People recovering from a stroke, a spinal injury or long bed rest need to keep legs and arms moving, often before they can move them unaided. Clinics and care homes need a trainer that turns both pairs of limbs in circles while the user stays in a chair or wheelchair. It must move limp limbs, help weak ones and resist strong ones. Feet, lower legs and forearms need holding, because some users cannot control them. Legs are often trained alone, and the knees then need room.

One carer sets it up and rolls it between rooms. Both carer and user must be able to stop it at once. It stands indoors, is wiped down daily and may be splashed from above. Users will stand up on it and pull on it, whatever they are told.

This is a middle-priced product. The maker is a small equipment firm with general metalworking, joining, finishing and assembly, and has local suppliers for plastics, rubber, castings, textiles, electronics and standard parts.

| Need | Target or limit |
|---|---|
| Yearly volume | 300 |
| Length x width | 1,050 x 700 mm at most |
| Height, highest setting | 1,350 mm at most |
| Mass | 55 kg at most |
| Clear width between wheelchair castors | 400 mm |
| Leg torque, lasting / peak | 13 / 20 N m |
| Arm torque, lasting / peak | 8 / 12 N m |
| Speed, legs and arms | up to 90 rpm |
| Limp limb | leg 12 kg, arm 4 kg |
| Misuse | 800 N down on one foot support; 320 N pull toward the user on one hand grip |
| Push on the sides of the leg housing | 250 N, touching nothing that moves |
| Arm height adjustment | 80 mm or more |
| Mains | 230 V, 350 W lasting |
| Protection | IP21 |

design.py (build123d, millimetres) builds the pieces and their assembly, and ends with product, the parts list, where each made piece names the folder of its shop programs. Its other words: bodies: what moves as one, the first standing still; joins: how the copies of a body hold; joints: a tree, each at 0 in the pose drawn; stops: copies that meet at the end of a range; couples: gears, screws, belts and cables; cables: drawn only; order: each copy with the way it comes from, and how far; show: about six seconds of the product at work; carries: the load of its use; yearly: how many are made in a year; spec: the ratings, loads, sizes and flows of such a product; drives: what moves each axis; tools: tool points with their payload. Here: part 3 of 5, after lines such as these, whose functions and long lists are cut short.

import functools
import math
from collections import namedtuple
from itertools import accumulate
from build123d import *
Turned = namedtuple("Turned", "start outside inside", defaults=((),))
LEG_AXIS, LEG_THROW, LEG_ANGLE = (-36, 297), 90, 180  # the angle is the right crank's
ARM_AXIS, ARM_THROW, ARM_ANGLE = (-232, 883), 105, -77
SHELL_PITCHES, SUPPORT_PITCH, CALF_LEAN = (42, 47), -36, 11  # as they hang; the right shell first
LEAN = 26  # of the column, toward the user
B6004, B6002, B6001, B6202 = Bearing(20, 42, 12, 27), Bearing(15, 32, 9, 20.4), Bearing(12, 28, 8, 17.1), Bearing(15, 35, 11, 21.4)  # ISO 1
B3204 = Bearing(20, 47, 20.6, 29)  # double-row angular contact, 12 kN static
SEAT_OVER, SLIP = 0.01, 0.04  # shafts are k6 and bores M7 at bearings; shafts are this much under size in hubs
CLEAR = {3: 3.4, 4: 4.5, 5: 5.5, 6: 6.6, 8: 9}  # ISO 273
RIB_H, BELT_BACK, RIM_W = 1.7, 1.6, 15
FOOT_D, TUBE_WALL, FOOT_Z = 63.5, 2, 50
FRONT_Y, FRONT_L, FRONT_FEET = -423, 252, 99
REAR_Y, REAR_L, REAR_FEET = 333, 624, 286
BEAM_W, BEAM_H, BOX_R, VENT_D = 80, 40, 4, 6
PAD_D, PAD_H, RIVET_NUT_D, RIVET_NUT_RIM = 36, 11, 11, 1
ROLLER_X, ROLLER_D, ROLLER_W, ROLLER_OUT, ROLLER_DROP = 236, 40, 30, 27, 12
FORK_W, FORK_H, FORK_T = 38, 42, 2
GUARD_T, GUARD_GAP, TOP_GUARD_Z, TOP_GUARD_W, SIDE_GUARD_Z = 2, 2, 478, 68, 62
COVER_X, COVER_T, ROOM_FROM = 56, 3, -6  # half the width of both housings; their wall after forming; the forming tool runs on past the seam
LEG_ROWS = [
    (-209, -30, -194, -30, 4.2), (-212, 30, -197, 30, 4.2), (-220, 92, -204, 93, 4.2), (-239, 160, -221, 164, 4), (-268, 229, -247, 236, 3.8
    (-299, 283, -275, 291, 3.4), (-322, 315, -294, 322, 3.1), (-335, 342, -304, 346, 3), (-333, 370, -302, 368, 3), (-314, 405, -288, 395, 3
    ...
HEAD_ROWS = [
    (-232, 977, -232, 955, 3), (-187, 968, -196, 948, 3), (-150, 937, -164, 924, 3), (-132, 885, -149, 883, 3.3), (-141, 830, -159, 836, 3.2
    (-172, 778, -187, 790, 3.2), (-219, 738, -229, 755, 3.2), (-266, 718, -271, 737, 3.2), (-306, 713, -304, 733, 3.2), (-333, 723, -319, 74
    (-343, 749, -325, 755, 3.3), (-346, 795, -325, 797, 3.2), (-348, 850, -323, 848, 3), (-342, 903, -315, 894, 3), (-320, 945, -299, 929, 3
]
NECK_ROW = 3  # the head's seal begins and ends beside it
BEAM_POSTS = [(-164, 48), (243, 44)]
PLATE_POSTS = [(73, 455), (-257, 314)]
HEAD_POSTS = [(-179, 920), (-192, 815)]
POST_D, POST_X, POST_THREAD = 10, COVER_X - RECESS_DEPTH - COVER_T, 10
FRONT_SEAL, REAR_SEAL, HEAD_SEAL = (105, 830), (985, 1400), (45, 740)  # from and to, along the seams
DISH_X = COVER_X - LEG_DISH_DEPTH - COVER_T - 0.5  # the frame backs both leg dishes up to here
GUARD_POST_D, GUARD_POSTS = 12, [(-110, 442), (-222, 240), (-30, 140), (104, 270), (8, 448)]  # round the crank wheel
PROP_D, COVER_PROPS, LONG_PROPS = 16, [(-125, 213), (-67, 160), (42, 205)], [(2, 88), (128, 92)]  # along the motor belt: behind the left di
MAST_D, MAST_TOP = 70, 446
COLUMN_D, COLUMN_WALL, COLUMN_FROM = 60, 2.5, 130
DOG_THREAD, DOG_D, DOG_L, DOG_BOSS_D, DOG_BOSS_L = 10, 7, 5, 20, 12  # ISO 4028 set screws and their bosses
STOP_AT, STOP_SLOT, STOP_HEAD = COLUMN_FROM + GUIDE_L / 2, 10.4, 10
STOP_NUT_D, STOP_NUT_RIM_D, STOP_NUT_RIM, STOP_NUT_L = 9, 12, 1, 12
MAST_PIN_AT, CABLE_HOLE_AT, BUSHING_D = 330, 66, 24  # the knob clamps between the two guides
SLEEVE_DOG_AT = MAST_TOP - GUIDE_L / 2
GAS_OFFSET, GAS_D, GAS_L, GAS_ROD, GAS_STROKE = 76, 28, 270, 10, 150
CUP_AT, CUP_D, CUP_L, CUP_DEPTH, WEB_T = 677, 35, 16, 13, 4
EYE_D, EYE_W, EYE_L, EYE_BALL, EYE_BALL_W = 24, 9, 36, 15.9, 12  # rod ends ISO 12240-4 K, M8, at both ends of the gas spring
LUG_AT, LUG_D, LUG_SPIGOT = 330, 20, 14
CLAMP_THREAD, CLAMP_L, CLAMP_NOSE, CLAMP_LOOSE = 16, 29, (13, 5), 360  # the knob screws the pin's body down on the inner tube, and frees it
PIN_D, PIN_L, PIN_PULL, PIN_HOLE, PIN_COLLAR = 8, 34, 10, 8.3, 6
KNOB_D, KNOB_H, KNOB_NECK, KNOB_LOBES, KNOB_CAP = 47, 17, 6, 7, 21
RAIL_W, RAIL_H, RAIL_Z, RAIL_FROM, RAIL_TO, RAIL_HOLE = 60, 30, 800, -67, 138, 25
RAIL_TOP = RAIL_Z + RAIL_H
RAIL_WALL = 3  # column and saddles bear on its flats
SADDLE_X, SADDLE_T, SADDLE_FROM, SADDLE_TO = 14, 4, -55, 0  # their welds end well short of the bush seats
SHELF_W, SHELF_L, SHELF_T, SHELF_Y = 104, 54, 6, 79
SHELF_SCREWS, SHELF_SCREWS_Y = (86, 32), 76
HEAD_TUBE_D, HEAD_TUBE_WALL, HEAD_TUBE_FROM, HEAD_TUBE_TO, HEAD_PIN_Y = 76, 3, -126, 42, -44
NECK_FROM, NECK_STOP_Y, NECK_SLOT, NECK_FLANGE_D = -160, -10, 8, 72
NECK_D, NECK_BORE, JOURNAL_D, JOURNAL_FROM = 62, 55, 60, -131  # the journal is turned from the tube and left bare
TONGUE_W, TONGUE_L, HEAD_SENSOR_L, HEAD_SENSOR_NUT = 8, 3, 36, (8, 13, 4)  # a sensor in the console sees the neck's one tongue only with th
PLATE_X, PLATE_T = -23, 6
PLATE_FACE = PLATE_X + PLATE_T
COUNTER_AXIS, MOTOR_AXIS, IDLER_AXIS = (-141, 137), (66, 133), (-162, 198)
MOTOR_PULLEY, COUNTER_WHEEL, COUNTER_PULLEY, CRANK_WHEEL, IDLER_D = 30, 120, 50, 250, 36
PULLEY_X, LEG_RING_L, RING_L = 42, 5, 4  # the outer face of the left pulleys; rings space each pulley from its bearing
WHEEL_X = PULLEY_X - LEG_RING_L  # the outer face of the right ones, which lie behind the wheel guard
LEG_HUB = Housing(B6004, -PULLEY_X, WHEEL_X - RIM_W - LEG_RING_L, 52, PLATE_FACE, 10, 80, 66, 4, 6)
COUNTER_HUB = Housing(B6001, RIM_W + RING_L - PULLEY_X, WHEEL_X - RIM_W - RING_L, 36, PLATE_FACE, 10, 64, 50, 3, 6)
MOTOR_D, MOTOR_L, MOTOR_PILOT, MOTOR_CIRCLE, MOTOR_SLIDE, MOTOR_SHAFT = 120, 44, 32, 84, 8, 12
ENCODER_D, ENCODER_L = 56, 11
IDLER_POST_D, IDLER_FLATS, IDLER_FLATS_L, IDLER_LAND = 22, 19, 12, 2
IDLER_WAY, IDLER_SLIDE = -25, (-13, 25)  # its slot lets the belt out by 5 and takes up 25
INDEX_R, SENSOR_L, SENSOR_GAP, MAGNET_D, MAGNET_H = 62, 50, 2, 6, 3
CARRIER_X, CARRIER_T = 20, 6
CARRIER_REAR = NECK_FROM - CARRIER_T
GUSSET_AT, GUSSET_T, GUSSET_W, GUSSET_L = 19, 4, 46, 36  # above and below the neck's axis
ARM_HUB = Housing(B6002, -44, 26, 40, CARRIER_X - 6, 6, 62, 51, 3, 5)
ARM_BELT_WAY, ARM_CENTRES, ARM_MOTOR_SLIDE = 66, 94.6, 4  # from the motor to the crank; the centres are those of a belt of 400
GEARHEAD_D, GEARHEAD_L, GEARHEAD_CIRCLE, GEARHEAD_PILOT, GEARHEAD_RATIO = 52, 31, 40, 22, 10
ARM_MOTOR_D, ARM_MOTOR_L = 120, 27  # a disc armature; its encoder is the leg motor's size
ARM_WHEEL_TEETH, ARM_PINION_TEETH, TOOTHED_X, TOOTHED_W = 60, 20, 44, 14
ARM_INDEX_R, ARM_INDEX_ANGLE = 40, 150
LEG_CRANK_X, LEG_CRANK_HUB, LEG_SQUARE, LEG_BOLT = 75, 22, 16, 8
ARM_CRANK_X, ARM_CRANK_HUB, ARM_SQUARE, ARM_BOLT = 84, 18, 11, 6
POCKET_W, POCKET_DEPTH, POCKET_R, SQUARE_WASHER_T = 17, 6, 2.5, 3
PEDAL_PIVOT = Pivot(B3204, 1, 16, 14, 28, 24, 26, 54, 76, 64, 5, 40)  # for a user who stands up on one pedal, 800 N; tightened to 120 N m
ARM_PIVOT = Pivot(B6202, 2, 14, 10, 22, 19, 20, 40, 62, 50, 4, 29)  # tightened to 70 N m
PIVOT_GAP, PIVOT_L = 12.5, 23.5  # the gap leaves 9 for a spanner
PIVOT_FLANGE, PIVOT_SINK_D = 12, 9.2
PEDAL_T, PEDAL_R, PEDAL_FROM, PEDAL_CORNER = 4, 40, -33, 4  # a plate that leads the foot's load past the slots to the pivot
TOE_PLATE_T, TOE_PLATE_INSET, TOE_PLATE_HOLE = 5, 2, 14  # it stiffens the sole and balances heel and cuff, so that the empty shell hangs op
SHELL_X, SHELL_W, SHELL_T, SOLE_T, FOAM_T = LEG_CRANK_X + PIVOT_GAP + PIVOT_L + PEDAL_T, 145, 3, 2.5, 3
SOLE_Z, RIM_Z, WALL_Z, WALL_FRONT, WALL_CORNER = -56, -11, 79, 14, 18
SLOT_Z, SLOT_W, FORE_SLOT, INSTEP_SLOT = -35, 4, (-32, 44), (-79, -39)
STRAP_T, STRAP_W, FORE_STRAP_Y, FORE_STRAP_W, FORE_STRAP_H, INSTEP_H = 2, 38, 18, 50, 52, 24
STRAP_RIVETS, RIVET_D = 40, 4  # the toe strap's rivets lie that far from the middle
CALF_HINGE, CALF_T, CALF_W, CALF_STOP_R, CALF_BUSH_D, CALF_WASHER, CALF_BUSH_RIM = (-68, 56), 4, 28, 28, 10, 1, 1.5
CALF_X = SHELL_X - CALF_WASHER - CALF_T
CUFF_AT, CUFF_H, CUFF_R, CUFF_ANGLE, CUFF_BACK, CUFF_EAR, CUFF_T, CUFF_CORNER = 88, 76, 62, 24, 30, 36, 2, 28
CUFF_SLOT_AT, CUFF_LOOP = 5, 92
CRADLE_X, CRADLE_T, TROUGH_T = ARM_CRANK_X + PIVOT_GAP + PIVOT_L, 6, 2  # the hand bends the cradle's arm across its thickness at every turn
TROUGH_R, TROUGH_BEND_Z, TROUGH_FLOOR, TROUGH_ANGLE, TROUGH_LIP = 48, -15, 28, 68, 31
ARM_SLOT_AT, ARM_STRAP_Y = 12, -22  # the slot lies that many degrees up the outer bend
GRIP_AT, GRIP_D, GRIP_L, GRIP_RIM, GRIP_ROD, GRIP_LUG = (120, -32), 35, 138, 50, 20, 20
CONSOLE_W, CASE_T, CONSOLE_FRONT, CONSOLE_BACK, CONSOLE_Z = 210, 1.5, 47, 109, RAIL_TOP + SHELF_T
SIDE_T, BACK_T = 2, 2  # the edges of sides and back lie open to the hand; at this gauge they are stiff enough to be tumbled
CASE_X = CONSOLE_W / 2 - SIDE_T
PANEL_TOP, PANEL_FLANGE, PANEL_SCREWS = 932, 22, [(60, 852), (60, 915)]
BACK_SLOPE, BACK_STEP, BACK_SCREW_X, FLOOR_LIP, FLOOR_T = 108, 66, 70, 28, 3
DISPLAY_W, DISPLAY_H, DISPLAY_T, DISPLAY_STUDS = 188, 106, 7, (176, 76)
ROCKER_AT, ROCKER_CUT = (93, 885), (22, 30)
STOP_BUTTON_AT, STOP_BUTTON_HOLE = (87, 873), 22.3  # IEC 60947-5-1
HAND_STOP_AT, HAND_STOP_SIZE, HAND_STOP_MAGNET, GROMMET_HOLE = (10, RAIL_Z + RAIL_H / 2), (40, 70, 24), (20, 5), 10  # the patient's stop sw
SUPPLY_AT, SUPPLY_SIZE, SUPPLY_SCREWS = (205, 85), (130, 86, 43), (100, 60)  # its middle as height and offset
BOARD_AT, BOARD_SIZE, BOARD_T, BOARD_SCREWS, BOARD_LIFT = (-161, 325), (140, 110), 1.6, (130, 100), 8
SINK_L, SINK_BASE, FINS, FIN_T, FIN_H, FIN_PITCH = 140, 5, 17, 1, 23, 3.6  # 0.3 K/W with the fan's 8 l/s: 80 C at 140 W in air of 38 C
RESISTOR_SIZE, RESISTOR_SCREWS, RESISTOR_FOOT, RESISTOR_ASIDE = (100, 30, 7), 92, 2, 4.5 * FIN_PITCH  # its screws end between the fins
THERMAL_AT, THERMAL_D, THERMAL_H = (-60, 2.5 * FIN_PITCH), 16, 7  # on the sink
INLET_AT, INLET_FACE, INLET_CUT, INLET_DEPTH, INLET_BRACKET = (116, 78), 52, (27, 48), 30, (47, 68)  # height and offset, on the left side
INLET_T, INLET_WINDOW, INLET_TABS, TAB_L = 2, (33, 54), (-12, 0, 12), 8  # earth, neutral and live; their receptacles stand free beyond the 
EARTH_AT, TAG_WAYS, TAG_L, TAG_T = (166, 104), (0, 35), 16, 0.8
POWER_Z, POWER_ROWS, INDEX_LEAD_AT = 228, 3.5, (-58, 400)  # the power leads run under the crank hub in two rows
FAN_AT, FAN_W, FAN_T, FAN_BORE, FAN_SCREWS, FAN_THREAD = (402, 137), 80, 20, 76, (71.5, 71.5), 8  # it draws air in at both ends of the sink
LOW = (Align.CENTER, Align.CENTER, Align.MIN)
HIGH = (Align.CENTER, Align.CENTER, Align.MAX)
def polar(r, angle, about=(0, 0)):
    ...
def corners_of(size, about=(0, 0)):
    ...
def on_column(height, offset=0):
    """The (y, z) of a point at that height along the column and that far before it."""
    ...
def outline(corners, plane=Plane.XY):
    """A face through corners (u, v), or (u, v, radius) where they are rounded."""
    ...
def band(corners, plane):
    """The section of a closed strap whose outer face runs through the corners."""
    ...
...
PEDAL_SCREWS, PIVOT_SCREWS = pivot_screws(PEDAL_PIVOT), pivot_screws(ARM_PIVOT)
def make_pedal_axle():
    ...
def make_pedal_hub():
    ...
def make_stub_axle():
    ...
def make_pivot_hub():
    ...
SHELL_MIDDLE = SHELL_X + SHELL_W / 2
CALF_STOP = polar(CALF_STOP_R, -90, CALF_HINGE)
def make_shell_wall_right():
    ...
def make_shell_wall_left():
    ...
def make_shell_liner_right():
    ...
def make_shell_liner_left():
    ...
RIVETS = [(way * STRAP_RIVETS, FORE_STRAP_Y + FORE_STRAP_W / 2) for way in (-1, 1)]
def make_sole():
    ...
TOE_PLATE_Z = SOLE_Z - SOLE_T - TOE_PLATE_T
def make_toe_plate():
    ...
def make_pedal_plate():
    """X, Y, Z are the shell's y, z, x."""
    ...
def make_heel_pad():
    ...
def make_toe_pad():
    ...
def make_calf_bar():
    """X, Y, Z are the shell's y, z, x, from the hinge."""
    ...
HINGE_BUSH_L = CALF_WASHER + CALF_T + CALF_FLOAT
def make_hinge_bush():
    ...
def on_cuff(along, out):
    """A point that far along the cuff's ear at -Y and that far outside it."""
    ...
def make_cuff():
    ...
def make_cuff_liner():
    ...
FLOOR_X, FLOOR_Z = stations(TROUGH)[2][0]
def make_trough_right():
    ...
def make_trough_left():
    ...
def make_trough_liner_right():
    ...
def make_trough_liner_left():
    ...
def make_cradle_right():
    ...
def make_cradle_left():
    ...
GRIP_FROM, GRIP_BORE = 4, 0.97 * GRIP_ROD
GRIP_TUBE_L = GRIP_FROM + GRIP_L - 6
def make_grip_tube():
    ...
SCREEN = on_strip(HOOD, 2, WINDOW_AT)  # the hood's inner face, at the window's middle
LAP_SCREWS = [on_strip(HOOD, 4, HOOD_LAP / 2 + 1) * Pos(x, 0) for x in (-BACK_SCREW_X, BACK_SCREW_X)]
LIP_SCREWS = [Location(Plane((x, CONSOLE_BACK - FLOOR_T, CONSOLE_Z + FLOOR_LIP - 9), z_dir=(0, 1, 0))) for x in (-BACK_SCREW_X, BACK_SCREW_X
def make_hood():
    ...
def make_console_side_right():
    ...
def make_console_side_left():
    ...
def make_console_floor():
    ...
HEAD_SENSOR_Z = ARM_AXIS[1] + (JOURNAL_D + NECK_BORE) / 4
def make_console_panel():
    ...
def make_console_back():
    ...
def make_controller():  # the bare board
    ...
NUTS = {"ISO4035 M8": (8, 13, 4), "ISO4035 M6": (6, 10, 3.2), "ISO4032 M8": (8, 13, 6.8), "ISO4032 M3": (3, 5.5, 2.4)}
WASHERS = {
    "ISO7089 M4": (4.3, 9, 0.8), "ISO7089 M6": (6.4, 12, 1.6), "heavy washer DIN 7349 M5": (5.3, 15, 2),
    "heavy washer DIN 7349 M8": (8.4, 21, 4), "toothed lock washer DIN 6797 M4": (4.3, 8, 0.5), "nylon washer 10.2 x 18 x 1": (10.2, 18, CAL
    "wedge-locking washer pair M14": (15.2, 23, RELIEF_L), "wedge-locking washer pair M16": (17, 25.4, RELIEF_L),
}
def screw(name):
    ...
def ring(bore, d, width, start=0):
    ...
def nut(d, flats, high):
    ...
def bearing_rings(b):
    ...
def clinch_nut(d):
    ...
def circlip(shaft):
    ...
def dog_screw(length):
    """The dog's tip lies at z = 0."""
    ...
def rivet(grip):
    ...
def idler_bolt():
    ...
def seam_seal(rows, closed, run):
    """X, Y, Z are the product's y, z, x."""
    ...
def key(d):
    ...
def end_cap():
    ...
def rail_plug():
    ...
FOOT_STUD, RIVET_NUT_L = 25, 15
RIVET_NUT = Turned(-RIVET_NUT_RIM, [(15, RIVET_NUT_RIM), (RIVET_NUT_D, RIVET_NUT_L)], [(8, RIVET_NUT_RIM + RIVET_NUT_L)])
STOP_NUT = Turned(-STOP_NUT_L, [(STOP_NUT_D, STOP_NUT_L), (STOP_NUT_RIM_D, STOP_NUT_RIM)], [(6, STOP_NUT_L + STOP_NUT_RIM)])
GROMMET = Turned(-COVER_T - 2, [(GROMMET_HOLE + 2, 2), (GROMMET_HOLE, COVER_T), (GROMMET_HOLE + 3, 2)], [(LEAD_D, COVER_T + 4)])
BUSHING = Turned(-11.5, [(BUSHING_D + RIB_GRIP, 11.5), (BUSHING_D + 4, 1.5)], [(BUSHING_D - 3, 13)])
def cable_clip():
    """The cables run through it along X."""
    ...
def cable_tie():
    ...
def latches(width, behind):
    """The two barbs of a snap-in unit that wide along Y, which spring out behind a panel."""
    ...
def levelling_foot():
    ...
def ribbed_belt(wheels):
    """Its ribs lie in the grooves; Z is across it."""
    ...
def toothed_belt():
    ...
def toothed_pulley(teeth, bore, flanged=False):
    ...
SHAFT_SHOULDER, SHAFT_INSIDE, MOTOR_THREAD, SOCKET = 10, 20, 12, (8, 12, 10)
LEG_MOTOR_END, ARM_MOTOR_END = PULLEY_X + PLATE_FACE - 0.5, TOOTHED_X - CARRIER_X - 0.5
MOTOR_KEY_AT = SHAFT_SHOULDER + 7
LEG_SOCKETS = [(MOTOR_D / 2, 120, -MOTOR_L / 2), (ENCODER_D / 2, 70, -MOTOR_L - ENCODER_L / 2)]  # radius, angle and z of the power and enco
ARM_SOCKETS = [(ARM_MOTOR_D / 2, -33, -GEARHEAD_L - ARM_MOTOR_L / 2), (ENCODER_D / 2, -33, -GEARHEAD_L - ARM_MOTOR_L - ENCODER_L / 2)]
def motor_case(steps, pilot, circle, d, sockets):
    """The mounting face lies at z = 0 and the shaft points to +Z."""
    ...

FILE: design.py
def motor_shaft(end):
    with BuildPart() as part:
        revolve(turned(Turned(0.1 - SHAFT_INSIDE, [(15.1, SHAFT_INSIDE + SHAFT_SHOULDER - 0.1), (MOTOR_SHAFT - SLIP, end - SHAFT_SHOULDER)])), Axis.Z)
        with Locations((0, 0, MOTOR_KEY_AT)):
            add(keyseat(MOTOR_SHAFT), mode=Mode.SUBTRACT)
        with Locations((0, 0, end)):
            add(blind_thread(5, 10), mode=Mode.SUBTRACT)
    return part.part


GAS_TOP, GAS_STUD, GAS_ROD_L = CUP_AT + CUP_DEPTH, 12, GAS_STROKE + 40  # the rod stands out by 14 at the column's lowest and by 134 at its highest
GAS_TUBE = Turned(-GAS_L, [(GAS_D, GAS_L), (8, GAS_STUD)], [(GAS_ROD + 0.1, GAS_L - 15), (0, GAS_STUD + 15)])
GAS_PISTON = Turned(-GAS_STUD, [(8, GAS_STUD), (GAS_ROD, GAS_ROD_L)])
EYE_THREAD = 16


def rod_end():
    """Its shank stands on z = 0, and its eye looks along X."""
    with BuildPart() as housing:
        revolve(turned(Turned(0, [(16, 5), (12.5, 15), (EYE_W - 1, 6)], [(8, EYE_THREAD), (0, 26 - EYE_THREAD)])), Axis.Z)
        with BuildSketch(Plane.YZ):
            with Locations((0, EYE_L)):
                Circle(EYE_D / 2)
        extrude(amount=EYE_W / 2, both=True)
        with Locations(Pos(0, 0, EYE_L) * Rot(0, 90, 0)):
            Sphere(EYE_BALL / 2 + 0.02, mode=Mode.SUBTRACT)
    return housing.part


def rod_end_ball():
    with BuildPart() as ball:
        Sphere(EYE_BALL / 2)
        Cylinder(EYE_BALL, EYE_BALL_W, mode=Mode.INTERSECT)
        Hole(4.02)
    return ball.part


def pin_body():
    with BuildPart() as body:
        with BuildSketch():
            RegularPolygon(9.5, 6, major_radius=False)
        extrude(amount=PIN_COLLAR)
        revolve(turned(Turned(-CLAMP_L, [CLAMP_NOSE, (CLAMP_THREAD, CLAMP_L - CLAMP_NOSE[1])])), Axis.Z)
        Hole(PIN_D / 2 + 0.03)
    return body.part


KNOB_TOP = PIN_COLLAR + KNOB_NECK + KNOB_H


def pin_knob():
    with BuildPart() as knob:
        with BuildSketch(Plane.XY.offset(KNOB_TOP - KNOB_H)) as star:
            Circle(KNOB_D / 2)
            with PolarLocations(KNOB_D / 2 + 4, KNOB_LOBES):
                Circle(7, mode=Mode.SUBTRACT)
            fillet(star.vertices(), 5)
        extrude(amount=KNOB_H)
        chamfer(knob.faces().sort_by(Axis.Z)[-1].edges(), 2)
        revolve(turned(Turned(-PIN_L, [(PIN_D - 0.03, PIN_L + PIN_COLLAR), (19, KNOB_NECK + 1)])), Axis.Z)
        with Locations((0, 0, KNOB_TOP)):
            Cylinder(KNOB_CAP / 2, 2, align=HIGH, mode=Mode.SUBTRACT)
    return knob.part


def grip():
    with BuildPart() as part:
        revolve(outline([(GRIP_BORE / 2, 0), (GRIP_RIM / 2, 0, 1), (GRIP_RIM / 2, 4, 2), (GRIP_D / 2, 7, 3), (GRIP_D / 2, GRIP_L, 9), (0, GRIP_L), (0, GRIP_TUBE_L - GRIP_FROM), (GRIP_BORE / 2, GRIP_TUBE_L - GRIP_FROM)], Plane.XZ), Axis.Z)
    return part.part


def strap(corners, width):
    """A loop through corners (x, z), from y = 0 to its width."""
    with BuildPart() as part:
        extrude(band(corners, Plane.XZ), width, dir=(0, 1, 0))
    return part.part


def instep_strap():
    """Over the instep, out through both slots and under the sole."""
    out, under, slot, wall = SHELL_W / 2 + STRAP_T, SOLE_Z - SOLE_T - STRAP_T, SLOT_Z + SLOT_W / 2 - 2 + STRAP_T, SHELL_W / 2 - SHELL_T - FOAM_T
    half = [(out, under, 2.2), (out, slot, 2.2), (wall - 0.5, slot, 0.4), (wall - 10, INSTEP_H, 40)]
    return strap(half + [(-x, *rest) for x, *rest in half[::-1]], STRAP_W)


def fore_strap():
    half = SHELL_W / 2 - SHELL_T - FOAM_T - 0.5
    with BuildPart() as part:
        add(strap([(-half, 0, 10), (half, 0, 10), (half, FOAM_T + FORE_STRAP_H, 38), (-half, FOAM_T + FORE_STRAP_H, 38)], FORE_STRAP_W))
        with Locations([(x, y - FORE_STRAP_Y) for x, y in RIVETS]):
            Cylinder(RIVET_D / 2, STRAP_T, align=LOW, mode=Mode.SUBTRACT)
    return part.part

def arm_strap():
    """In through the slot, round the forearm, and back outside the trough's outer wall."""
    bend, r, over = (FLOOR_X + TROUGH_FLOOR, TROUGH_BEND_Z), TROUGH_R + TROUGH_T + STRAP_T, FLOOR_Z + TROUGH_T + FOAM_T
    first, turn = ARM_SLOT_AT - 1, TROUGH_ANGLE - ARM_SLOT_AT + 1
    reach = r * math.tan(math.radians(turn / 2))
    knee = polar(reach, first, polar(r, first - 90, bend))
    lip = polar(reach + TROUGH_LIP + 7, TROUGH_ANGLE, knee)
    loop = [(*lip, 8), (FLOOR_X + 36, 36, 50), (FLOOR_X - 44, 6, 26), (FLOOR_X - 30, over, 34), (bend[0], over, 20)]
    return strap([(*polar(r, first - 90, bend), 2.2), (*knee, r - 6), *loop, (*polar(TROUGH_R - FOAM_T - 0.5, first - 90, bend), 0.4)], STRAP_W)


def calf_strap():
    """Behind the cuff and its bar, through both slots and round the calf. Y runs along the shin here."""
    behind = -CALF_T - STRAP_T
    half = [(behind, -CALF_W / 2 - 8, 14), (*on_cuff(CUFF_SLOT_AT, STRAP_T + 0.5), 2.2), (*on_cuff(CUFF_SLOT_AT, -CUFF_T - FOAM_T - 1), 0.5), (CUFF_LOOP * 0.45, -58, 22), (CUFF_LOOP, -42, 38)]
    return strap(half + [(x, -y, r) for x, y, r in half[::-1]], STRAP_W)


def power_supply():
    length, width, high = SUPPLY_SIZE
    with BuildPart() as supply:
        Box(length, width, high, align=LOW)
        with Locations(corners_of(SUPPLY_SCREWS)):
            Cylinder(2, 7, align=LOW, mode=Mode.SUBTRACT)
        with Locations((0, 0, high)):
            with GridLocations(9, 36, 12, 2):  # vents
                Box(4, 28, 1, align=HIGH, mode=Mode.SUBTRACT)
        with Locations((-length / 2, 0, high), (length / 2, 0, high)):  # terminal strips for mains and for 24 V
            Box(8, 50, 2 * (high - 26), mode=Mode.SUBTRACT)
    return supply.part


RESISTOR_BODY = RESISTOR_SIZE[0] - 16


def brake_resistor():
    with BuildPart() as resistor:
        Box(RESISTOR_BODY, *RESISTOR_SIZE[1:], align=LOW)
        Box(*RESISTOR_SIZE[:2], RESISTOR_FOOT, align=LOW)
        with GridLocations(RESISTOR_SCREWS, 0, 2, 1):
            Hole(CLEAR[3] / 2)
    return resistor.part


def thermal_switch():
    with BuildPart() as switch:
        revolve(turned(Turned(-SINK_BASE, [(3, SINK_BASE), (THERMAL_D, THERMAL_H)])), Axis.Z)
    return switch.part


def fan():
    """It blows along Z."""
    with BuildPart() as part:
        with BuildSketch():
            RectangleRounded(FAN_W, FAN_W, 4)
            Circle(FAN_BORE / 2, mode=Mode.SUBTRACT)
            Circle(16)
        extrude(amount=FAN_T)
        Box(FAN_W - 1, 4, 3, align=LOW)
        Box(4, FAN_W - 1, 3, align=LOW)
        with Locations([Rot(0, 0, 360 * k / 7) * Pos(24, 0, FAN_T / 2 + 1) * Rot(35, 0, 0) for k in range(7)]):
            Box(23, 18, 1.2)
        with Locations(corners_of(FAN_SCREWS)):
            Cylinder(2, FAN_THREAD, align=LOW, mode=Mode.SUBTRACT)
    return part.part


def mains_inlet():
    with BuildPart() as inlet:
        Box(INLET_CUT[0] + 4, INLET_CUT[1] + 4, 2, align=LOW)
        Box(INLET_CUT[0] - 0.2, INLET_CUT[1] - 0.2, INLET_DEPTH, align=HIGH)
        add(latches(INLET_CUT[1], INLET_T))
        with Locations([(0, y, -INLET_DEPTH) for y in INLET_TABS]):
            Box(6.3, 0.8, TAB_L, align=HIGH)
        with Locations((0, -PLUG_AT, 2)):  # IEC 60320 C14
            Box(*PLUG_NOSE, align=HIGH, mode=Mode.SUBTRACT)
        with Locations((0, 15, 2)):  # switch, above the fuse drawer
            Box(17, 10, 3, align=LOW)
    return inlet.part


PLUG_AT, PLUG_NOSE, PLUG_L, CONNECTOR_H = 12, (23, 16, 17), 36, 22


def cord_connector():
    with BuildPart() as plug:
        Box(*PLUG_NOSE, align=HIGH)
        with BuildSketch():
            RectangleRounded(27, 20, 4)
        extrude(amount=CONNECTOR_H)
        fillet(plug.faces().sort_by(Axis.Z)[-1].edges(), 3)
        with Locations(Plane.XZ * Pos(0, CONNECTOR_H / 2)):
            Cone(8, 5.5, PLUG_L, align=LOW)
    return plug.part


def wall_plug():
    with BuildPart() as plug:
        with BuildSketch():
            SlotOverall(36, 22)
        extrude(amount=-PLUG_L, taper=6)
        with GridLocations(19, 0, 2, 1):
            Cylinder(2.4, 19, align=LOW)
    return plug.part


def display():
    """Its glass lies at z = 0 and looks along +Z."""
    with BuildPart() as module:
        Box(DISPLAY_W, DISPLAY_H, DISPLAY_T, align=HIGH)
        with Locations(corners_of(DISPLAY_STUDS)):
            Hole(CLEAR[3] / 2)
        with Locations((0, -10, -DISPLAY_T)):  # the computer, with its sockets along the lower edge
            Box(130, 60, 7, align=HIGH)
    return module.part


def rocker_switch():
    with BuildPart() as rocker:
        Box(ROCKER_CUT[0] - 0.2, ROCKER_CUT[1] - 0.2, 20, align=HIGH)
        add(latches(ROCKER_CUT[1], SIDE_T))
        Box(ROCKER_CUT[0] + 3, ROCKER_CUT[1] + 2, 2, align=LOW)
        extrude(outline([(-12, 2), (12, 2), (12, 6), (0, 3.5), (-12, 3)], Plane.YZ), 9, both=True)
    return rocker.part


STOP_THREAD = 14


def stop_button():
    with BuildPart() as button:
        revolve(outline([(0, -STOP_THREAD), (11, -STOP_THREAD), (11, 0), (14.5, 0), (14.5, 8), (11, 8), (11, 14), (19, 14), (19, 25, 6), (0, 26)], Plane.XZ), Axis.Z)
    return button.part


def hand_stop():
    width, length, high = HAND_STOP_SIZE
    with BuildPart() as switch:
        with BuildSketch():
            RectangleRounded(width, length, 10)
        extrude(amount=high)
        fillet(switch.faces().sort_by(Axis.Z)[-1].edges(), 4)
        with Locations((0, (length - width) / 2, high)):
            add(Solid.revolve(outline([(0, 0), (9, 0), (9, 5), (15, 5), (15, 13, 5), (0, 14)], Plane.XZ), 360, Axis.Z))
        Cylinder(HAND_STOP_MAGNET[0] / 2 + 0.05, HAND_STOP_MAGNET[1], align=LOW, mode=Mode.SUBTRACT)
    return switch.part


def contact_block():
    with BuildPart() as block:
        Cylinder(14, STOP_THREAD, align=HIGH)
        with Locations((0, 0, -STOP_THREAD)):
            Box(20, 30, 26, align=HIGH)
        Cylinder(11, STOP_THREAD, align=HIGH, mode=Mode.SUBTRACT)
    return block.part


def ring_terminal():
    with BuildPart() as tag:
        with BuildSketch():
            Circle(4)
            Rectangle(TAG_L, 3, align=(Align.MIN, Align.CENTER))
            Circle(2.15, mode=Mode.SUBTRACT)
        extrude(amount=TAG_T)
        with BuildSketch(Plane.YZ.offset(TAG_L)):  # the crimp barrel
            with Locations((0, 2)):
                Circle(1.8)
        extrude(amount=-TAG_L / 2)
    return tag.part


def board_spacer():
    with BuildPart() as spacer:
        add(nut(3, 5.5, BOARD_LIFT))
        Cylinder(1.5, 2, align=LOW)
        Cylinder(1.5, PLATE_T, align=HIGH)
    return spacer.part


def disc(d, high):
    with BuildPart() as part:
        Cylinder(d / 2, high, align=LOW)
    return part.part


# ---------------------------------------------------------------- places
SIDES = (1, -1)  # right, left


def across(x, at=(0, 0), way=1, turn=0):
    """At x on the line through (y, z): Z points along +x or -x, and X is turned from +y toward +z."""
    return Location(Plane((x, *at), x_dir=(0, *polar(1, turn)), z_dir=(way, 0, 0)))


def outward(side, x, at=(0, 0)):
    """On that side of a shell or support, with Z outward and Y up."""
    return across(side * x, at, side, 0 if side > 0 else 180)


def swung(side, angle):
    return angle + (0 if side > 0 else 180)


def point(place):
    return [round(v, 2) for v in place.position]


COLUMN = Pos(0, REAR_Y, FOOT_Z) * Rot(LEAN, 0, 0)
UP, BACKWARD = [0, *polar(1, 90 + LEAN)], [0, *polar(1, LEAN)]
NECK = Pos(0, 0, ARM_AXIS[1]) * Rot(-90, 0, 0)
MAST_PIN = across(-MAST_D / 2, on_column(MAST_PIN_AT), -1)
HEAD_PIN = across(HEAD_TUBE_D / 2, (HEAD_PIN_Y, ARM_AXIS[1]))
PINS = [place * Pos(0, 0, CLAMP_L - gap / 2) for place, gap in ((MAST_PIN, MAST_D - COLUMN_D), (HEAD_PIN, HEAD_TUBE_D - JOURNAL_D))]  # screwed down
STOP = COLUMN * across(COLUMN_D / 2, (0, STOP_AT))
DOG_BOSSES = [COLUMN * across(MAST_D / 2, (0, SLEEVE_DOG_AT)), across(-HEAD_TUBE_D / 2, (NECK_STOP_Y, ARM_AXIS[1]), -1)]
SLEEVE_SCREW_L, NECK_SCREW_L = 16, 20
GAS = COLUMN * Pos(0, -GAS_OFFSET, 0)
ROD_ENDS = [GAS * Pos(0, 0, LUG_AT + EYE_L) * Rot(180, 0, 0), GAS * Pos(0, 0, EYE_AT - EYE_L)]
LOWER_EYE, UPPER_EYE = on_column(LUG_AT, GAS_OFFSET), on_column(EYE_AT, GAS_OFFSET)
SINK = across(PLATE_FACE, on_column(*FAN_AT), 1, 90 + LEAN)
ON_SINK = SINK * Pos(0, 0, SINK_H)
HAND_STOP = outward(-1, RAIL_W / 2, HAND_STOP_AT) * Rot(0, 0, 90)
LEAD_HOLE = across(0) * lead_hole().location
INLET = across(-INLET_FACE, on_column(*INLET_AT), -1, LEAN - 90)
CONNECTOR = INLET * Pos(0, -PLUG_AT, 2)
FAN = across(PLATE_X, on_column(*FAN_AT), -1, LEAN)
HEAD_SENSOR = NECK * Pos(0, ARM_AXIS[1] - HEAD_SENSOR_Z, CONSOLE_FRONT)
WALL_PLUG = Location(Plane((470, 375, 11), x_dir=(0, 1, 0), z_dir=(1, 0, 0)))
SUPPLY = across(PLATE_FACE, on_column(*SUPPLY_AT), 1, 90 + LEAN)
LEG_MOTOR, ARM_MOTOR = across(PLATE_FACE, MOTOR_AXIS, -1), across(CARRIER_X, ARM_MOTOR_AXIS, 1, ARM_BELT_WAY)
FEET = [Pos(side * x, y, 0) for y, x in ((FRONT_Y, FRONT_FEET), (REAR_Y, REAR_FEET)) for side in SIDES]
TUBE_BOTTOM = FOOT_Z - FOOT_D / 2
FORKS = [Pos(side * ROLLER_X, REAR_Y + FOOT_D / 2 + RIVET_NUT_RIM, FOOT_Z) for side in SIDES]
ROLLERS = [fork * across(0, (ROLLER_OUT, -ROLLER_DROP)) for fork in FORKS]
SHELLS = [Pos(0, *polar(LEG_THROW, swung(side, LEG_ANGLE), LEG_AXIS)) * Rot(pitch, 0, 0) for side, pitch in zip(SIDES, SHELL_PITCHES)]
SUPPORTS = [Pos(0, *polar(ARM_THROW, swung(side, ARM_ANGLE), ARM_AXIS)) * Rot(SUPPORT_PITCH, 0, 0) for side in SIDES]
AXLES = [frame * outward(side, x) for frames, x in ((SHELLS, LEG_CRANK_X), (SUPPORTS, ARM_CRANK_X)) for frame, side in zip(frames, SIDES)]
CALVES = [shell * Pos(0, *CALF_HINGE) * Rot(CALF_LEAN, 0, 0) for shell in SHELLS]
CUFFS = [calf * Pos(side * (CALF_X + CALF_T), 0, CUFF_AT) * Rot(0, 0, swung(side, 0)) for calf, side in zip(CALVES, SIDES)]
CALF_BUSHES = [shell * across(side * SHELL_X, at, -side) for shell, side in zip(SHELLS, SIDES) for at in (CALF_HINGE, CALF_STOP)]
SOLES = [shell * Pos(side * SHELL_MIDDLE, 0, 0) for shell, side in zip(SHELLS, SIDES)]
STUDS = [SCREEN.location * Pos(*at) * Rot(180, 0, 0) for at in corners_of(DISPLAY_STUDS)]
SHELF_BOLTS = [Pos(*at, RAIL_TOP) for at in corners_of(SHELF_SCREWS, (0, SHELF_SCREWS_Y))]
SHAFT_ENDS = [across(-PULLEY_X, MOTOR_AXIS, -1), across(WHEEL_X, COUNTER_AXIS), across(-PULLEY_X, COUNTER_AXIS, -1), across(TOOTHED_X, ARM_MOTOR_AXIS)]
LEG_SENSOR_X, ARM_SENSOR_X = WHEEL_X - RIM_W - SENSOR_GAP, TOOTHED_X - TOOTHED_W - MAGNET_H - SENSOR_GAP
FLIP = Rot(180, 0, 0)
PIVOT_FLANGE_AT = PIVOT_GAP + PIVOT_L - PIVOT_FLANGE
BUSHINGS = [
    COLUMN * Pos(0, -MAST_D / 2, CABLE_HOLE_AT) * Rot(90, 0, 0), Pos(0, COLUMN_TOP_Y, RAIL_Z + RAIL_WALL), Pos(0, SHELF_Y, CONSOLE_Z + FLOOR_T),
    NECK * Pos(0, 0, CONSOLE_FRONT + CASE_T), NECK * Pos(0, 0, CARRIER_REAR) * FLIP, across(PLATE_FACE, INDEX_LEAD_AT),
]
LIMB_NUTS = [
    *[axle * Pos(*at, PIVOT_GAP + PIVOT_L + PEDAL_T + SHELL_T) for axle in AXLES[:2] for at in PEDAL_SCREWS],
    *[axle * Pos(*at, PIVOT_GAP + PIVOT_L + CRADLE_T) for axle in AXLES[2:] for at in PIVOT_SCREWS],
    *[bush * FLIP * Pos(0, 0, SHELL_T) for bush in CALF_BUSHES],
]

# Fasteners by their job: the standard, and where each sits. A screw's Z points out of its head.
SCREWS = {
    "Hub screw": ("ISO4762 M6x16", [across(hub.flange_at + hub.flange_t, at) for hub, axis in ((LEG_HUB, LEG_AXIS), (COUNTER_HUB, COUNTER_AXIS)) for at in flange_screws(hub, axis)]),
    "Arm hub screw": ("ISO4762 M5x12", [across(ARM_HUB.flange_at, at, -1) for at in flange_screws(ARM_HUB, ARM_AXIS)]),
    "Motor screw": ("ISO7380 M6x16", [across(PLATE_X - 1.6, at, -1) for at in MOTOR_SCREWS]),
    "Gearhead screw": ("ISO7380 M4x12", [across(CARRIER_X + CARRIER_T + 0.8, at) for at in ARM_MOTOR_SCREWS]),
    "Pulley screw": ("ISO7380 M5x10", [end * Pos(0, 0, 2) for end in SHAFT_ENDS]),
    "Leg crank screw": ("ISO7380 M8x20", [outward(side, LEG_CRANK_X + 4, LEG_AXIS) for side in SIDES]),
    "Arm crank screw": ("ISO7380 M6x16", [outward(side, ARM_CRANK_X - POCKET_DEPTH + SQUARE_WASHER_T, ARM_AXIS) for side in SIDES]),
    "Pedal screw": ("ISO4762 M5x16", [axle * Pos(*at, PIVOT_FLANGE_AT + PEDAL_PIVOT.sink) * FLIP for axle in AXLES[:2] for at in PEDAL_SCREWS]),
    "Pivot screw": ("ISO4762 M5x16", [axle * Pos(*at, PIVOT_FLANGE_AT + ARM_PIVOT.sink) * FLIP for axle in AXLES[2:] for at in PIVOT_SCREWS]),
    "Hinge screw": ("ISO7380 M5x12", [bush * Pos(0, 0, HINGE_BUSH_L + CALF_BUSH_RIM) for bush in CALF_BUSHES]),
    "Leg cover screw": ("ISO7045 M4x12", [outward(side, POST_X + COVER_T, at) for side in SIDES for at in BEAM_POSTS + PLATE_POSTS]),
    "Head cover screw": ("ISO7045 M4x12", [outward(side, POST_X + COVER_T, at) for side in SIDES for at in HEAD_POSTS]),
    "Supply screw": ("ISO7380 M4x12", [across(PLATE_X, at, -1) for at in SUPPLY_HOLES]),
    "Fan screw": ("ISO7380 M4x40", [across(PLATE_FACE + SINK_H, at) for at in FAN_HOLES]),
    "Post screw": ("ISO7380 M5x16", [across(PLATE_X, at, -1) for at in GUARD_POSTS]),
    "Prop screw": ("ISO7380 M5x16", [across(PLATE_FACE, at) for at in COVER_PROPS + LONG_PROPS]),
    "Guard screw": ("ISO10642 M5x12", [across(DISH_X - 0.1, at) for at in GUARD_POSTS]),
    "Rod end screw": ("ISO4762 M8x25", [across(EYE_BALL_W / 2, LOWER_EYE), across(-EYE_BALL_W / 2, UPPER_EYE, -1)]),
    "Board screw": ("ISO7045 M3x6", [across(PLATE_FACE + BOARD_LIFT + BOARD_T, at) for at in corners_of(BOARD_SCREWS, BOARD_AT)]),
    "Resistor screw": ("ISO7045 M3x8", [ON_SINK * Pos(*at, RESISTOR_FOOT) for at in RESISTOR_HOLES]),
    "Earth screw": ("ISO7045 M4x8", [across(PLATE_FACE + 2 * TAG_T + 0.5, EARTH_AT)]),
    "Column stop screw": ("ISO4762 M6x12", [STOP * Pos(0, 0, STOP_NUT_RIM)]),
    "Shelf screw": ("ISO7380 M4x12", [bolt * FLIP for bolt in SHELF_BOLTS]),
    "Panel screw": ("ISO7045 M3x6", [outward(side, CONSOLE_W / 2, at) for side in SIDES for at in PANEL_SCREWS]),
    "Back screw": ("ISO7045 M3x8", [place * Pos(0, 0, t + BACK_T) for places, t in ((LAP_SCREWS, CASE_T), (LIP_SCREWS, FLOOR_T)) for place in places]),
    "Fork screw": ("ISO7380 M8x16", [fork * Pos(0, FORK_T, 0) * Rot(-90, 0, 0) for fork in FORKS]),
    "Roller screw": ("ISO7380 M6x10", [roller * Rot(swung(side, 0), 0, 0) * Pos(0, 0, FORK_W / 2) for roller in ROLLERS for side in SIDES]),
}
UNDER_SCREWS = {
    "Motor washer": ("ISO7089 M6", "Motor screw"),
    "Gearhead washer": ("ISO7089 M4", "Gearhead screw"),
    "Pulley washer": ("heavy washer DIN 7349 M5", "Pulley screw"),
    "Leg crank washer": ("heavy washer DIN 7349 M8", "Leg crank screw"),
    "Earth lock washer": ("toothed lock washer DIN 6797 M4", "Earth screw"),
}


def screws(name):
    return [place * screw(SCREWS[name][0]) for place in SCREWS[name][1]]


def washers(name):
    kind, under = UNDER_SCREWS[name]
    washer = ring(*WASHERS[kind])
    return [place * Pos(0, 0, -WASHERS[kind][2]) * washer for place in SCREWS[under][1]]


def each(places, part):
    return [place * part for place in places]


def seats(hub, axis):
    return [across(x, axis) for x in (hub.end - hub.bearing.width, hub.start)]


SMALL_SEATS = {
    "Counter": seats(COUNTER_HUB, COUNTER_AXIS),
    "Idler": [across(IDLER_FROM + x, IDLER_AXIS) for x in (0, B6001.width + IDLER_LAND)],
    "Pedal": [axle * Pos(0, 0, PIVOT_GAP + PIVOT_L - B3204.width) for axle in AXLES[:2]],
    "Pivot": [axle * Pos(0, 0, PIVOT_GAP + PIVOT_L - k * B6202.width) for axle in AXLES[2:] for k in (2, 1)],
}

if __name__ == "__main__":
    inner, outer = bearing_rings(B6001)
    assembly = Compound(children=[
        across(0, (0, FOOT_Z)) * make_beam(),  # Beam-1
        across(0, (FRONT_Y, FOOT_Z)) * make_front_foot(),  # Front foot-1
        across(0, (REAR_Y, FOOT_Z)) * make_rear_foot(),  # Rear foot-1
        COLUMN * make_mast(),  # Mast-1
        across(PLATE_X) * make_drive_plate(),  # Drive plate-1
        *each([across(0, at) for at in BEAM_POSTS + PLATE_POSTS + HEAD_POSTS], make_cover_post()),  # Cover post
        *each([Location(Plane((side * BEAM_W / 2, 0, SIDE_GUARD_Z + GUARD_T * (side > 0)), x_dir=(0, 1, 0), z_dir=(0, 0, -side))) for side in SIDES], make_side_guard()),  # Side guard
        Pos(0, REAR_Y - (TOP_GUARD_Z + GUARD_T / 2 - FOOT_Z) * math.tan(math.radians(LEAN)), TOP_GUARD_Z) * Rot(0, 0, 90) * make_top_guard(),  # Top guard-1
        *each(DOG_BOSSES, make_dog_boss()),  # Dog boss
        DOG_BOSSES[0] * Pos(0, 0, DOG_BOSS_L - SLEEVE_SCREW_L) * dog_screw(SLEEVE_SCREW_L),  # Sleeve screw-1
        DOG_BOSSES[1] * Pos(0, 0, (JOURNAL_D - HEAD_TUBE_D) / 2 + 1 - DOG_L) * dog_screw(NECK_SCREW_L),  # Neck stop screw-1
        across(PLATE_FACE, LOWER_EYE) * make_spring_lug(),  # Spring lug-1
        INLET * Rot(90, 0, 0) * make_inlet_bracket(),  # Inlet bracket-1
        Pos(PLATE_FACE, 0, 0) * make_drip_roof(),  # Drip roof-1
        *each([MAST_PIN, HEAD_PIN], make_pin_boss()),  # Pin boss
        *each([outward(side, length / 2, (y, FOOT_Z)) for y, length in ((FRONT_Y, FRONT_L), (REAR_Y, REAR_L)) for side in SIDES], end_cap()),  # End cap
        *each([foot * Pos(0, 0, TUBE_BOTTOM) for foot in FEET] + [fork * Pos(0, -RIVET_NUT_RIM, 0) * Rot(90, 0, 0) for fork in FORKS], plain(RIVET_NUT)),  # Rivet nut
        *each([foot * Pos(0, 0, TUBE_BOTTOM - RIVET_NUT_RIM - 4) for foot in FEET], nut(*NUTS["ISO4035 M8"])),  # Foot nut
        *each(FEET, levelling_foot()),  # Levelling foot
        *each(FORKS, make_roller_fork()),  # Roller fork
        *each(ROLLERS, make_roller()),  # Roller
        *each(ROLLERS, make_roller_axle()),  # Roller axle
        across(0) * make_leg_cover_right(),  # Leg cover right-1
        across(0) * make_leg_cover_left(),  # Leg cover left-1
        across(0) * seam_seal(LEG_ROWS, False, FRONT_SEAL),  # Front seal-1
        across(0) * seam_seal(LEG_ROWS, False, REAR_SEAL),  # Rear seal-1
        across(GUARD_X) * make_wheel_guard(),  # Wheel guard-1
        *each([across(PLATE_FACE, at) for at in GUARD_POSTS], make_guard_post()),  # Guard post
        *each([across(PLATE_X, at, -1) for at in COVER_PROPS], make_cover_prop()),  # Cover prop
        *each([across(PLATE_X, at, -1) for at in LONG_PROPS], make_long_prop()),  # Long prop

        across(0, LEG_AXIS) * make_leg_housing(),  # Leg housing-1
        *each(seats(LEG_HUB, LEG_AXIS), bearing_rings(B6004)[0]),  # Leg bearing inner
        *each(seats(LEG_HUB, LEG_AXIS), bearing_rings(B6004)[1]),  # Leg bearing outer
        across(0, LEG_AXIS, 1, LEG_ANGLE) * make_leg_shaft(),  # Leg shaft-1
        across(LEG_SHAFT.keys[0], LEG_AXIS, 1, LEG_ANGLE) * key(B6004.bore),  # Leg key-1
        across(WHEEL_X, LEG_AXIS, -1, LEG_ANGLE) * make_crank_wheel(),  # Crank wheel-1
        *each([across(x, LEG_AXIS) for x in (LEG_HUB.end, WHEEL_X)], make_leg_ring()),  # Leg ring
        *each([outward(side, PULLEY_X, LEG_AXIS) for side in SIDES], make_leg_spacer()),  # Leg spacer
        *each([across(side * LEG_CRANK_X, LEG_AXIS, side, swung(side, LEG_ANGLE)) for side in SIDES], make_leg_crank()),  # Leg crank
        across(0, COUNTER_AXIS) * make_counter_housing(),  # Counter housing-1
        *each(SMALL_SEATS["Counter"], inner),  # Counter bearing inner
        *each(SMALL_SEATS["Counter"], outer),  # Counter bearing outer
        across(COUNTER_X, COUNTER_AXIS) * make_countershaft(),  # Countershaft-1
        *each([across(COUNTER_HUB.end, COUNTER_AXIS), across(COUNTER_HUB.start, COUNTER_AXIS, -1)], make_counter_ring()),  # Counter ring
        *each([LEG_MOTOR * Pos(0, 0, MOTOR_KEY_AT), *[across(COUNTER_X + x, COUNTER_AXIS) for x in COUNTERSHAFT.keys[::-1]], ARM_MOTOR * Pos(0, 0, MOTOR_KEY_AT)], key(MOTOR_SHAFT)),  # Pulley key
        across(WHEEL_X, COUNTER_AXIS, -1) * make_counter_pulley(),  # Counter pulley-1
        across(-PULLEY_X, COUNTER_AXIS) * make_counter_wheel(),  # Counter wheel-1
        LEG_MOTOR * motor_case([(ENCODER_D, ENCODER_L), (MOTOR_D, MOTOR_L)], MOTOR_PILOT, MOTOR_CIRCLE, 6, [(r, -angle, z) for r, angle, z in LEG_SOCKETS]),  # Leg motor-1
        LEG_MOTOR * motor_shaft(LEG_MOTOR_END),  # Leg motor shaft-1
        across(-PULLEY_X, MOTOR_AXIS) * make_motor_pulley(),  # Motor pulley-1
        across(0, IDLER_AXIS) * make_idler_post(),  # Idler post-1
        across(PLATE_X, IDLER_AXIS, -1, IDLER_WAY) * idler_bolt(),  # Idler screw-1
        *each(SMALL_SEATS["Idler"], inner),  # Idler bearing inner
        *each(SMALL_SEATS["Idler"], outer),  # Idler bearing outer
        across(IDLER_FROM, IDLER_AXIS) * make_idler(),  # Idler-1
        across(RIM_W / 2 - PULLEY_X) * ribbed_belt([(COUNTER_AXIS, COUNTER_WHEEL / 2), (MOTOR_AXIS, MOTOR_PULLEY / 2)]),  # Motor belt-1
        across(WHEEL_X - RIM_W / 2) * ribbed_belt([(COUNTER_AXIS, COUNTER_PULLEY / 2), (LEG_AXIS, CRANK_WHEEL / 2), (IDLER_AXIS, -IDLER_D / 2 - BELT_BACK)]),  # Crank belt-1

        COLUMN * make_column(),  # Column-1
        COLUMN * Pos(0, 0, MAST_TOP) * make_mast_sleeve(),  # Mast sleeve-1
        COLUMN * Pos(0, 0, COLUMN_FROM) * make_column_slider(),  # Column slider-1

        STOP * plain(STOP_NUT),  # Stop nut-1
        GAS * Pos(0, 0, CUP_AT) * make_spring_cup(),  # Spring cup-1
        COLUMN * across(EYE_BALL_W / 2 + WEB_T, (0, EYE_AT), -1, 180) * make_cup_web(),  # Cup web-1
        GAS * Pos(0, 0, GAS_TOP) * plain(GAS_TUBE),  # Gas spring-1
        GAS * Pos(0, 0, LUG_AT + EYE_L) * plain(GAS_PISTON),  # Gas spring rod-1
        *each(ROD_ENDS, rod_end()),  # Rod end
        *each([across(0, at) for at in (LOWER_EYE, UPPER_EYE)], rod_end_ball()),  # Rod end ball
        across(EYE_BALL_W / 2 + WEB_T, UPPER_EYE) * nut(*NUTS["ISO4032 M8"]),  # Gas spring nut-1
        *each(PINS, pin_body()),  # Index pin body
        *each(PINS, pin_knob()),  # Index pin
        *each([pin * Pos(0, 0, KNOB_TOP - 2) for pin in PINS], disc(KNOB_CAP, 2.5)),  # Knob cap
        Pos(0, 0, RAIL_Z + RAIL_H / 2) * make_rail(),  # Rail-1
        *each([Pos(0, y, RAIL_Z + RAIL_H / 2) * Rot(turn, 0, 0) for y, turn in ((RAIL_FROM, 90), (RAIL_TO, -90))], rail_plug()),  # Rail plug
        *each([across(x, (0, RAIL_TOP)) for x in (SADDLE_X, -SADDLE_X - SADDLE_T)], make_saddle()),  # Saddle
        Pos(0, SHELF_Y, RAIL_TOP) * make_shelf(),  # Shelf-1
        NECK * make_head_tube(),  # Head tube-1
        *each([NECK * Pos(0, 0, HEAD_TUBE_FROM) * FLIP, NECK * Pos(0, 0, HEAD_TUBE_TO)], make_neck_bush()),  # Neck bush

        NECK * make_neck(),  # Neck-1
        NECK * Pos(0, 0, CARRIER_REAR) * make_neck_flange(),  # Neck flange-1
        across(CARRIER_X) * make_carrier(),  # Carrier-1
        *each([Pos(CARRIER_X, CARRIER_REAR, ARM_AXIS[1] + z) for z in (GUSSET_AT, -GUSSET_AT - GUSSET_T)], make_gusset()),  # Gusset
        across(0, ARM_AXIS) * make_arm_housing(),  # Arm housing-1
        *each(seats(ARM_HUB, ARM_AXIS), bearing_rings(B6002)[0]),  # Arm bearing inner
        *each(seats(ARM_HUB, ARM_AXIS), bearing_rings(B6002)[1]),  # Arm bearing outer
        across(0, ARM_AXIS, 1, ARM_ANGLE) * make_arm_shaft(),  # Arm shaft-1
        across(ARM_SHAFT.keys[0], ARM_AXIS, 1, ARM_ANGLE) * key(B6002.bore),  # Arm key-1
        across(TOOTHED_X, ARM_AXIS, -1, ARM_ANGLE) * toothed_pulley(ARM_WHEEL_TEETH, B6002.bore),  # Arm wheel-1
        across(ARM_HUB.end, ARM_AXIS) * make_arm_ring(),  # Arm ring-1
        across(TOOTHED_X, ARM_MOTOR_AXIS, -1, ARM_BELT_WAY) * toothed_pulley(ARM_PINION_TEETH, MOTOR_SHAFT, flanged=True),  # Arm pinion-1
        across(TOOTHED_X - TOOTHED_W / 2) * toothed_belt(),  # Arm belt-1
        ARM_MOTOR * motor_case([(ENCODER_D, ENCODER_L), (ARM_MOTOR_D, ARM_MOTOR_L), (GEARHEAD_D, GEARHEAD_L)], GEARHEAD_PILOT, GEARHEAD_CIRCLE, 4, ARM_SOCKETS),  # Arm motor-1
        ARM_MOTOR * motor_shaft(ARM_MOTOR_END),  # Arm motor shaft-1
        *each([outward(side, TOOTHED_X, ARM_AXIS) for side in SIDES], make_arm_spacer()),  # Arm spacer
        *each([across(side * ARM_CRANK_X, ARM_AXIS, side, swung(side, ARM_ANGLE)) for side in SIDES], make_arm_crank()),  # Arm crank
        *each([across(side * (ARM_CRANK_X - POCKET_DEPTH), ARM_AXIS, side, ARM_ANGLE) for side in SIDES], make_square_washer()),  # Square washer
        across(0) * make_head_cover_right(),  # Head cover right-1
        across(0) * make_head_cover_left(),  # Head cover left-1
        across(0) * seam_seal(HEAD_ROWS[NECK_ROW:] + HEAD_ROWS[:NECK_ROW], True, HEAD_SEAL),  # Head seal-1

        *each(AXLES[:2], make_pedal_axle()),  # Pedal axle
        *each([axle * Pos(0, 0, PIVOT_GAP) for axle in AXLES[:2]], make_pedal_hub()),  # Pedal hub
        *each(SMALL_SEATS["Pedal"], bearing_rings(B3204)[0]),  # Pedal bearing inner
        *each(SMALL_SEATS["Pedal"], bearing_rings(B3204)[1]),  # Pedal bearing outer
        *each(AXLES[:2], ring(*WASHERS["wedge-locking washer pair M16"])),  # Pedal lock washer
        *each([axle * Pos(0, 0, PIVOT_GAP + PIVOT_L + 0.05) for axle in AXLES[:2]], circlip(B3204.bore)),  # Pedal circlip
        *each(AXLES[2:], make_stub_axle()),  # Stub axle
        *each([axle * Pos(0, 0, PIVOT_GAP) for axle in AXLES[2:]], make_pivot_hub()),  # Pivot hub
        *each(SMALL_SEATS["Pivot"], bearing_rings(B6202)[0]),  # Pivot bearing inner
        *each(SMALL_SEATS["Pivot"], bearing_rings(B6202)[1]),  # Pivot bearing outer
        *each(AXLES[2:], ring(*WASHERS["wedge-locking washer pair M14"])),  # Axle lock washer
        *each([axle * Pos(0, 0, PIVOT_GAP + PIVOT_L + 0.05) for axle in AXLES[2:]], circlip(B6202.bore)),  # Pivot circlip
        across(IDLER_FROM + IDLER_L + 0.05, IDLER_AXIS) * circlip(B6001.bore),  # Idler circlip-1
        *each(LIMB_NUTS, clinch_nut(5)),  # Limb nut
        SHELLS[0] * make_shell_wall_right(),  # Shell wall right-1
        SHELLS[1] * make_shell_wall_left(),  # Shell wall left-1
        SHELLS[0] * make_shell_liner_right(),  # Shell liner right-1
        SHELLS[1] * make_shell_liner_left(),  # Shell liner left-1
        *each([place * Pos(0, 0, SOLE_Z - SOLE_T) for place in SOLES], make_sole()),  # Sole
        *each([place * Pos(-side * TOE_PLATE_INSET, 0, TOE_PLATE_Z) for place, side in zip(SOLES, SIDES)], make_toe_plate()),  # Toe plate
        *each([shell * across(x) for shell, x in zip(SHELLS, (SHELL_X - PEDAL_T, -SHELL_X))], make_pedal_plate()),  # Pedal plate
        *each([place * Pos(0, 0, SOLE_Z) for place in SOLES], make_heel_pad()),  # Heel pad
        *each([place * Pos(0, 0, SOLE_Z) for place in SOLES], make_toe_pad()),  # Toe pad
        *each([place * Pos(*at, SOLE_Z + STRAP_T) for place in SOLES for at in RIVETS], rivet(STRAP_T + SOLE_T)),  # Strap rivet
        *each([place * Pos(0, sum(INSTEP_SLOT) / 2 - STRAP_W / 2, 0) for place in SOLES], instep_strap()),  # Instep strap
        *each([place * Pos(0, FORE_STRAP_Y, SOLE_Z) for place in SOLES], fore_strap()),  # Toe strap
        *each([calf * across(x) for calf, x in zip(CALVES, (CALF_X, -CALF_X - CALF_T))], make_calf_bar()),  # Calf bar
        *each(CALF_BUSHES, make_hinge_bush()),  # Hinge bush
        *each(CALF_BUSHES, ring(*WASHERS["nylon washer 10.2 x 18 x 1"])),  # Hinge washer
        *each(CUFFS, make_cuff()),  # Cuff
        *each(CUFFS, make_cuff_liner()),  # Cuff liner
        *each([place * Pos(0, 0, -STRAP_W / 2) * Rot(90, 0, 0) for place in CUFFS], calf_strap()),  # Calf strap
        SUPPORTS[0] * make_cradle_right(),  # Cradle right-1
        SUPPORTS[1] * make_cradle_left(),  # Cradle left-1
        SUPPORTS[0] * make_trough_right(),  # Trough right-1
        SUPPORTS[1] * make_trough_left(),  # Trough left-1
        SUPPORTS[0] * make_trough_liner_right(),  # Trough liner right-1
        SUPPORTS[1] * make_trough_liner_left(),  # Trough liner left-1
        *each([SUPPORTS[0] * Pos(0, ARM_STRAP_Y, 0), SUPPORTS[1] * Pos(0, ARM_STRAP_Y + STRAP_W, 0) * Rot(0, 0, 180)], arm_strap()),  # Arm strap
        *each([support * outward(side, CRADLE_X + CRADLE_T, GRIP_AT) for support, side in zip(SUPPORTS, SIDES)], make_grip_tube()),  # Grip tube
        *each([support * outward(side, CRADLE_X + CRADLE_T + GRIP_FROM, GRIP_AT) for support, side in zip(SUPPORTS, SIDES)], grip()),  # Grip

        Location() * make_console_floor(),  # Console floor-1
        Location() * make_hood(),  # Hood-1
        across(CASE_X) * make_console_side_right(),  # Console side right-1
        across(-CONSOLE_W / 2) * make_console_side_left(),  # Console side left-1
        Location() * make_console_panel(),  # Console panel-1
        Location() * make_console_back(),  # Console back-1
        *each(STUDS, disc(3, 12)),  # Display stud
        SCREEN.location * display(),  # Display-1
        *each([stud * Pos(0, 0, DISPLAY_T) for stud in STUDS], nut(*NUTS["ISO4032 M3"])),  # Display nut
        *each([bolt * Pos(0, 0, SHELF_T + FLOOR_T) for bolt in SHELF_BOLTS], clinch_nut(4)),  # Floor nut
        *each([*[place * FLIP for place in LAP_SCREWS + LIP_SCREWS], *[across(side * (CASE_X - CASE_T), at, -side) for side in SIDES for at in PANEL_SCREWS]], clinch_nut(3)),  # Case nut
        across(CONSOLE_W / 2, ROCKER_AT) * rocker_switch(),  # Standby switch-1
        outward(-1, CONSOLE_W / 2, STOP_BUTTON_AT) * stop_button(),  # Stop button-1
        outward(-1, CASE_X, STOP_BUTTON_AT) * contact_block(),  # Stop contacts-1
        HAND_STOP * hand_stop(),  # Hand stop-1
        HAND_STOP * disc(*HAND_STOP_MAGNET),  # Hand stop magnet-1
        LEAD_HOLE * plain(GROMMET),  # Grommet-1
        HEAD_SENSOR * plain(RIVET_NUT),  # Head sensor insert-1
        HEAD_SENSOR * Pos(0, 0, -RIVET_NUT_RIM) * disc(HEAD_SENSOR_NUT[0], HEAD_SENSOR_L),  # Head sensor-1
        HEAD_SENSOR * Pos(0, 0, RIVET_NUT_L) * nut(*HEAD_SENSOR_NUT),  # Head sensor nut-1

        SUPPLY * power_supply(),  # Power supply-1
        *each([across(PLATE_FACE, at) for at in corners_of(BOARD_SCREWS, BOARD_AT)], board_spacer()),  # Board spacer
        across(PLATE_FACE + BOARD_LIFT, BOARD_AT) * make_controller(),  # Controller-1
        SINK * make_heat_sink(),  # Heat sink-1
        *each([ON_SINK * Pos(0, side * RESISTOR_ASIDE) for side in SIDES], brake_resistor()),  # Brake resistor
        ON_SINK * Pos(*THERMAL_AT) * thermal_switch(),  # Thermal switch-1
        FAN * fan(),  # Fan-1
        *each([across(LEG_SENSOR_X, LEG_SENSOR_AT, -1), across(ARM_SENSOR_X, ARM_SENSOR_AT, -1)], disc(6, SENSOR_L)),  # Index sensor
        *each([across(PLATE_X, LEG_SENSOR_AT, -1), across(CARRIER_X, ARM_SENSOR_AT, -1)], nut(*NUTS["ISO4035 M6"])),  # Sensor nut
        *each([across(WHEEL_X - RIM_W, polar(INDEX_R, LEG_ANGLE, LEG_AXIS)), across(TOOTHED_X - TOOTHED_W, polar(ARM_INDEX_R, ARM_ANGLE, ARM_AXIS), -1)], disc(MAGNET_D, MAGNET_H)),  # Index magnet
        *each([across(PLATE_FACE + k * TAG_T, EARTH_AT, 1, way) for k, way in enumerate(TAG_WAYS)], ring_terminal()),  # Earth lug
        *each(BUSHINGS, plain(BUSHING)),  # Cable bushing
        *each([across(PLATE_FACE, at, 1, way) for at, way in CABLE_CLIPS], cable_clip()),  # Cable clip
        BUSHINGS[2] * Pos(0, 0, 1.5) * cable_tie(),  # Cable tie-1
        INLET * mains_inlet(),  # Mains inlet-1
        CONNECTOR * cord_connector(),  # Cord connector-1
        WALL_PLUG * wall_plug(),  # Wall plug-1

        *screws("Hub screw"),  # Hub screw
        *screws("Arm hub screw"),  # Arm hub screw
        *screws("Motor screw"),  # Motor screw
        *screws("Gearhead screw"),  # Gearhead screw
        *screws("Pulley screw"),  # Pulley screw
        *screws("Leg crank screw"),  # Leg crank screw
        *screws("Arm crank screw"),  # Arm crank screw
        *screws("Pedal screw"),  # Pedal screw
        *screws("Pivot screw"),  # Pivot screw
        *screws("Hinge screw"),  # Hinge screw
        *screws("Leg cover screw"),  # Leg cover screw
        *screws("Head cover screw"),  # Head cover screw
        *screws("Supply screw"),  # Supply screw
        *screws("Fan screw"),  # Fan screw
        *screws("Post screw"),  # Post screw
        *screws("Prop screw"),  # Prop screw
        *screws("Guard screw"),  # Guard screw
        *screws("Rod end screw"),  # Rod end screw
        *screws("Board screw"),  # Board screw
        *screws("Resistor screw"),  # Resistor screw
        *screws("Earth screw"),  # Earth screw
        *screws("Column stop screw"),  # Column stop screw
        *screws("Shelf screw"),  # Shelf screw
        *screws("Panel screw"),  # Panel screw
        *screws("Back screw"),  # Back screw
        *screws("Fork screw"),  # Fork screw
        *screws("Roller screw"),  # Roller screw
        *washers("Motor washer"),  # Motor washer
        *washers("Gearhead washer"),  # Gearhead washer
        *washers("Pulley washer"),  # Pulley washer
        *washers("Leg crank washer"),  # Leg crank washer
        *washers("Earth lock washer"),  # Earth lock washer
    ])
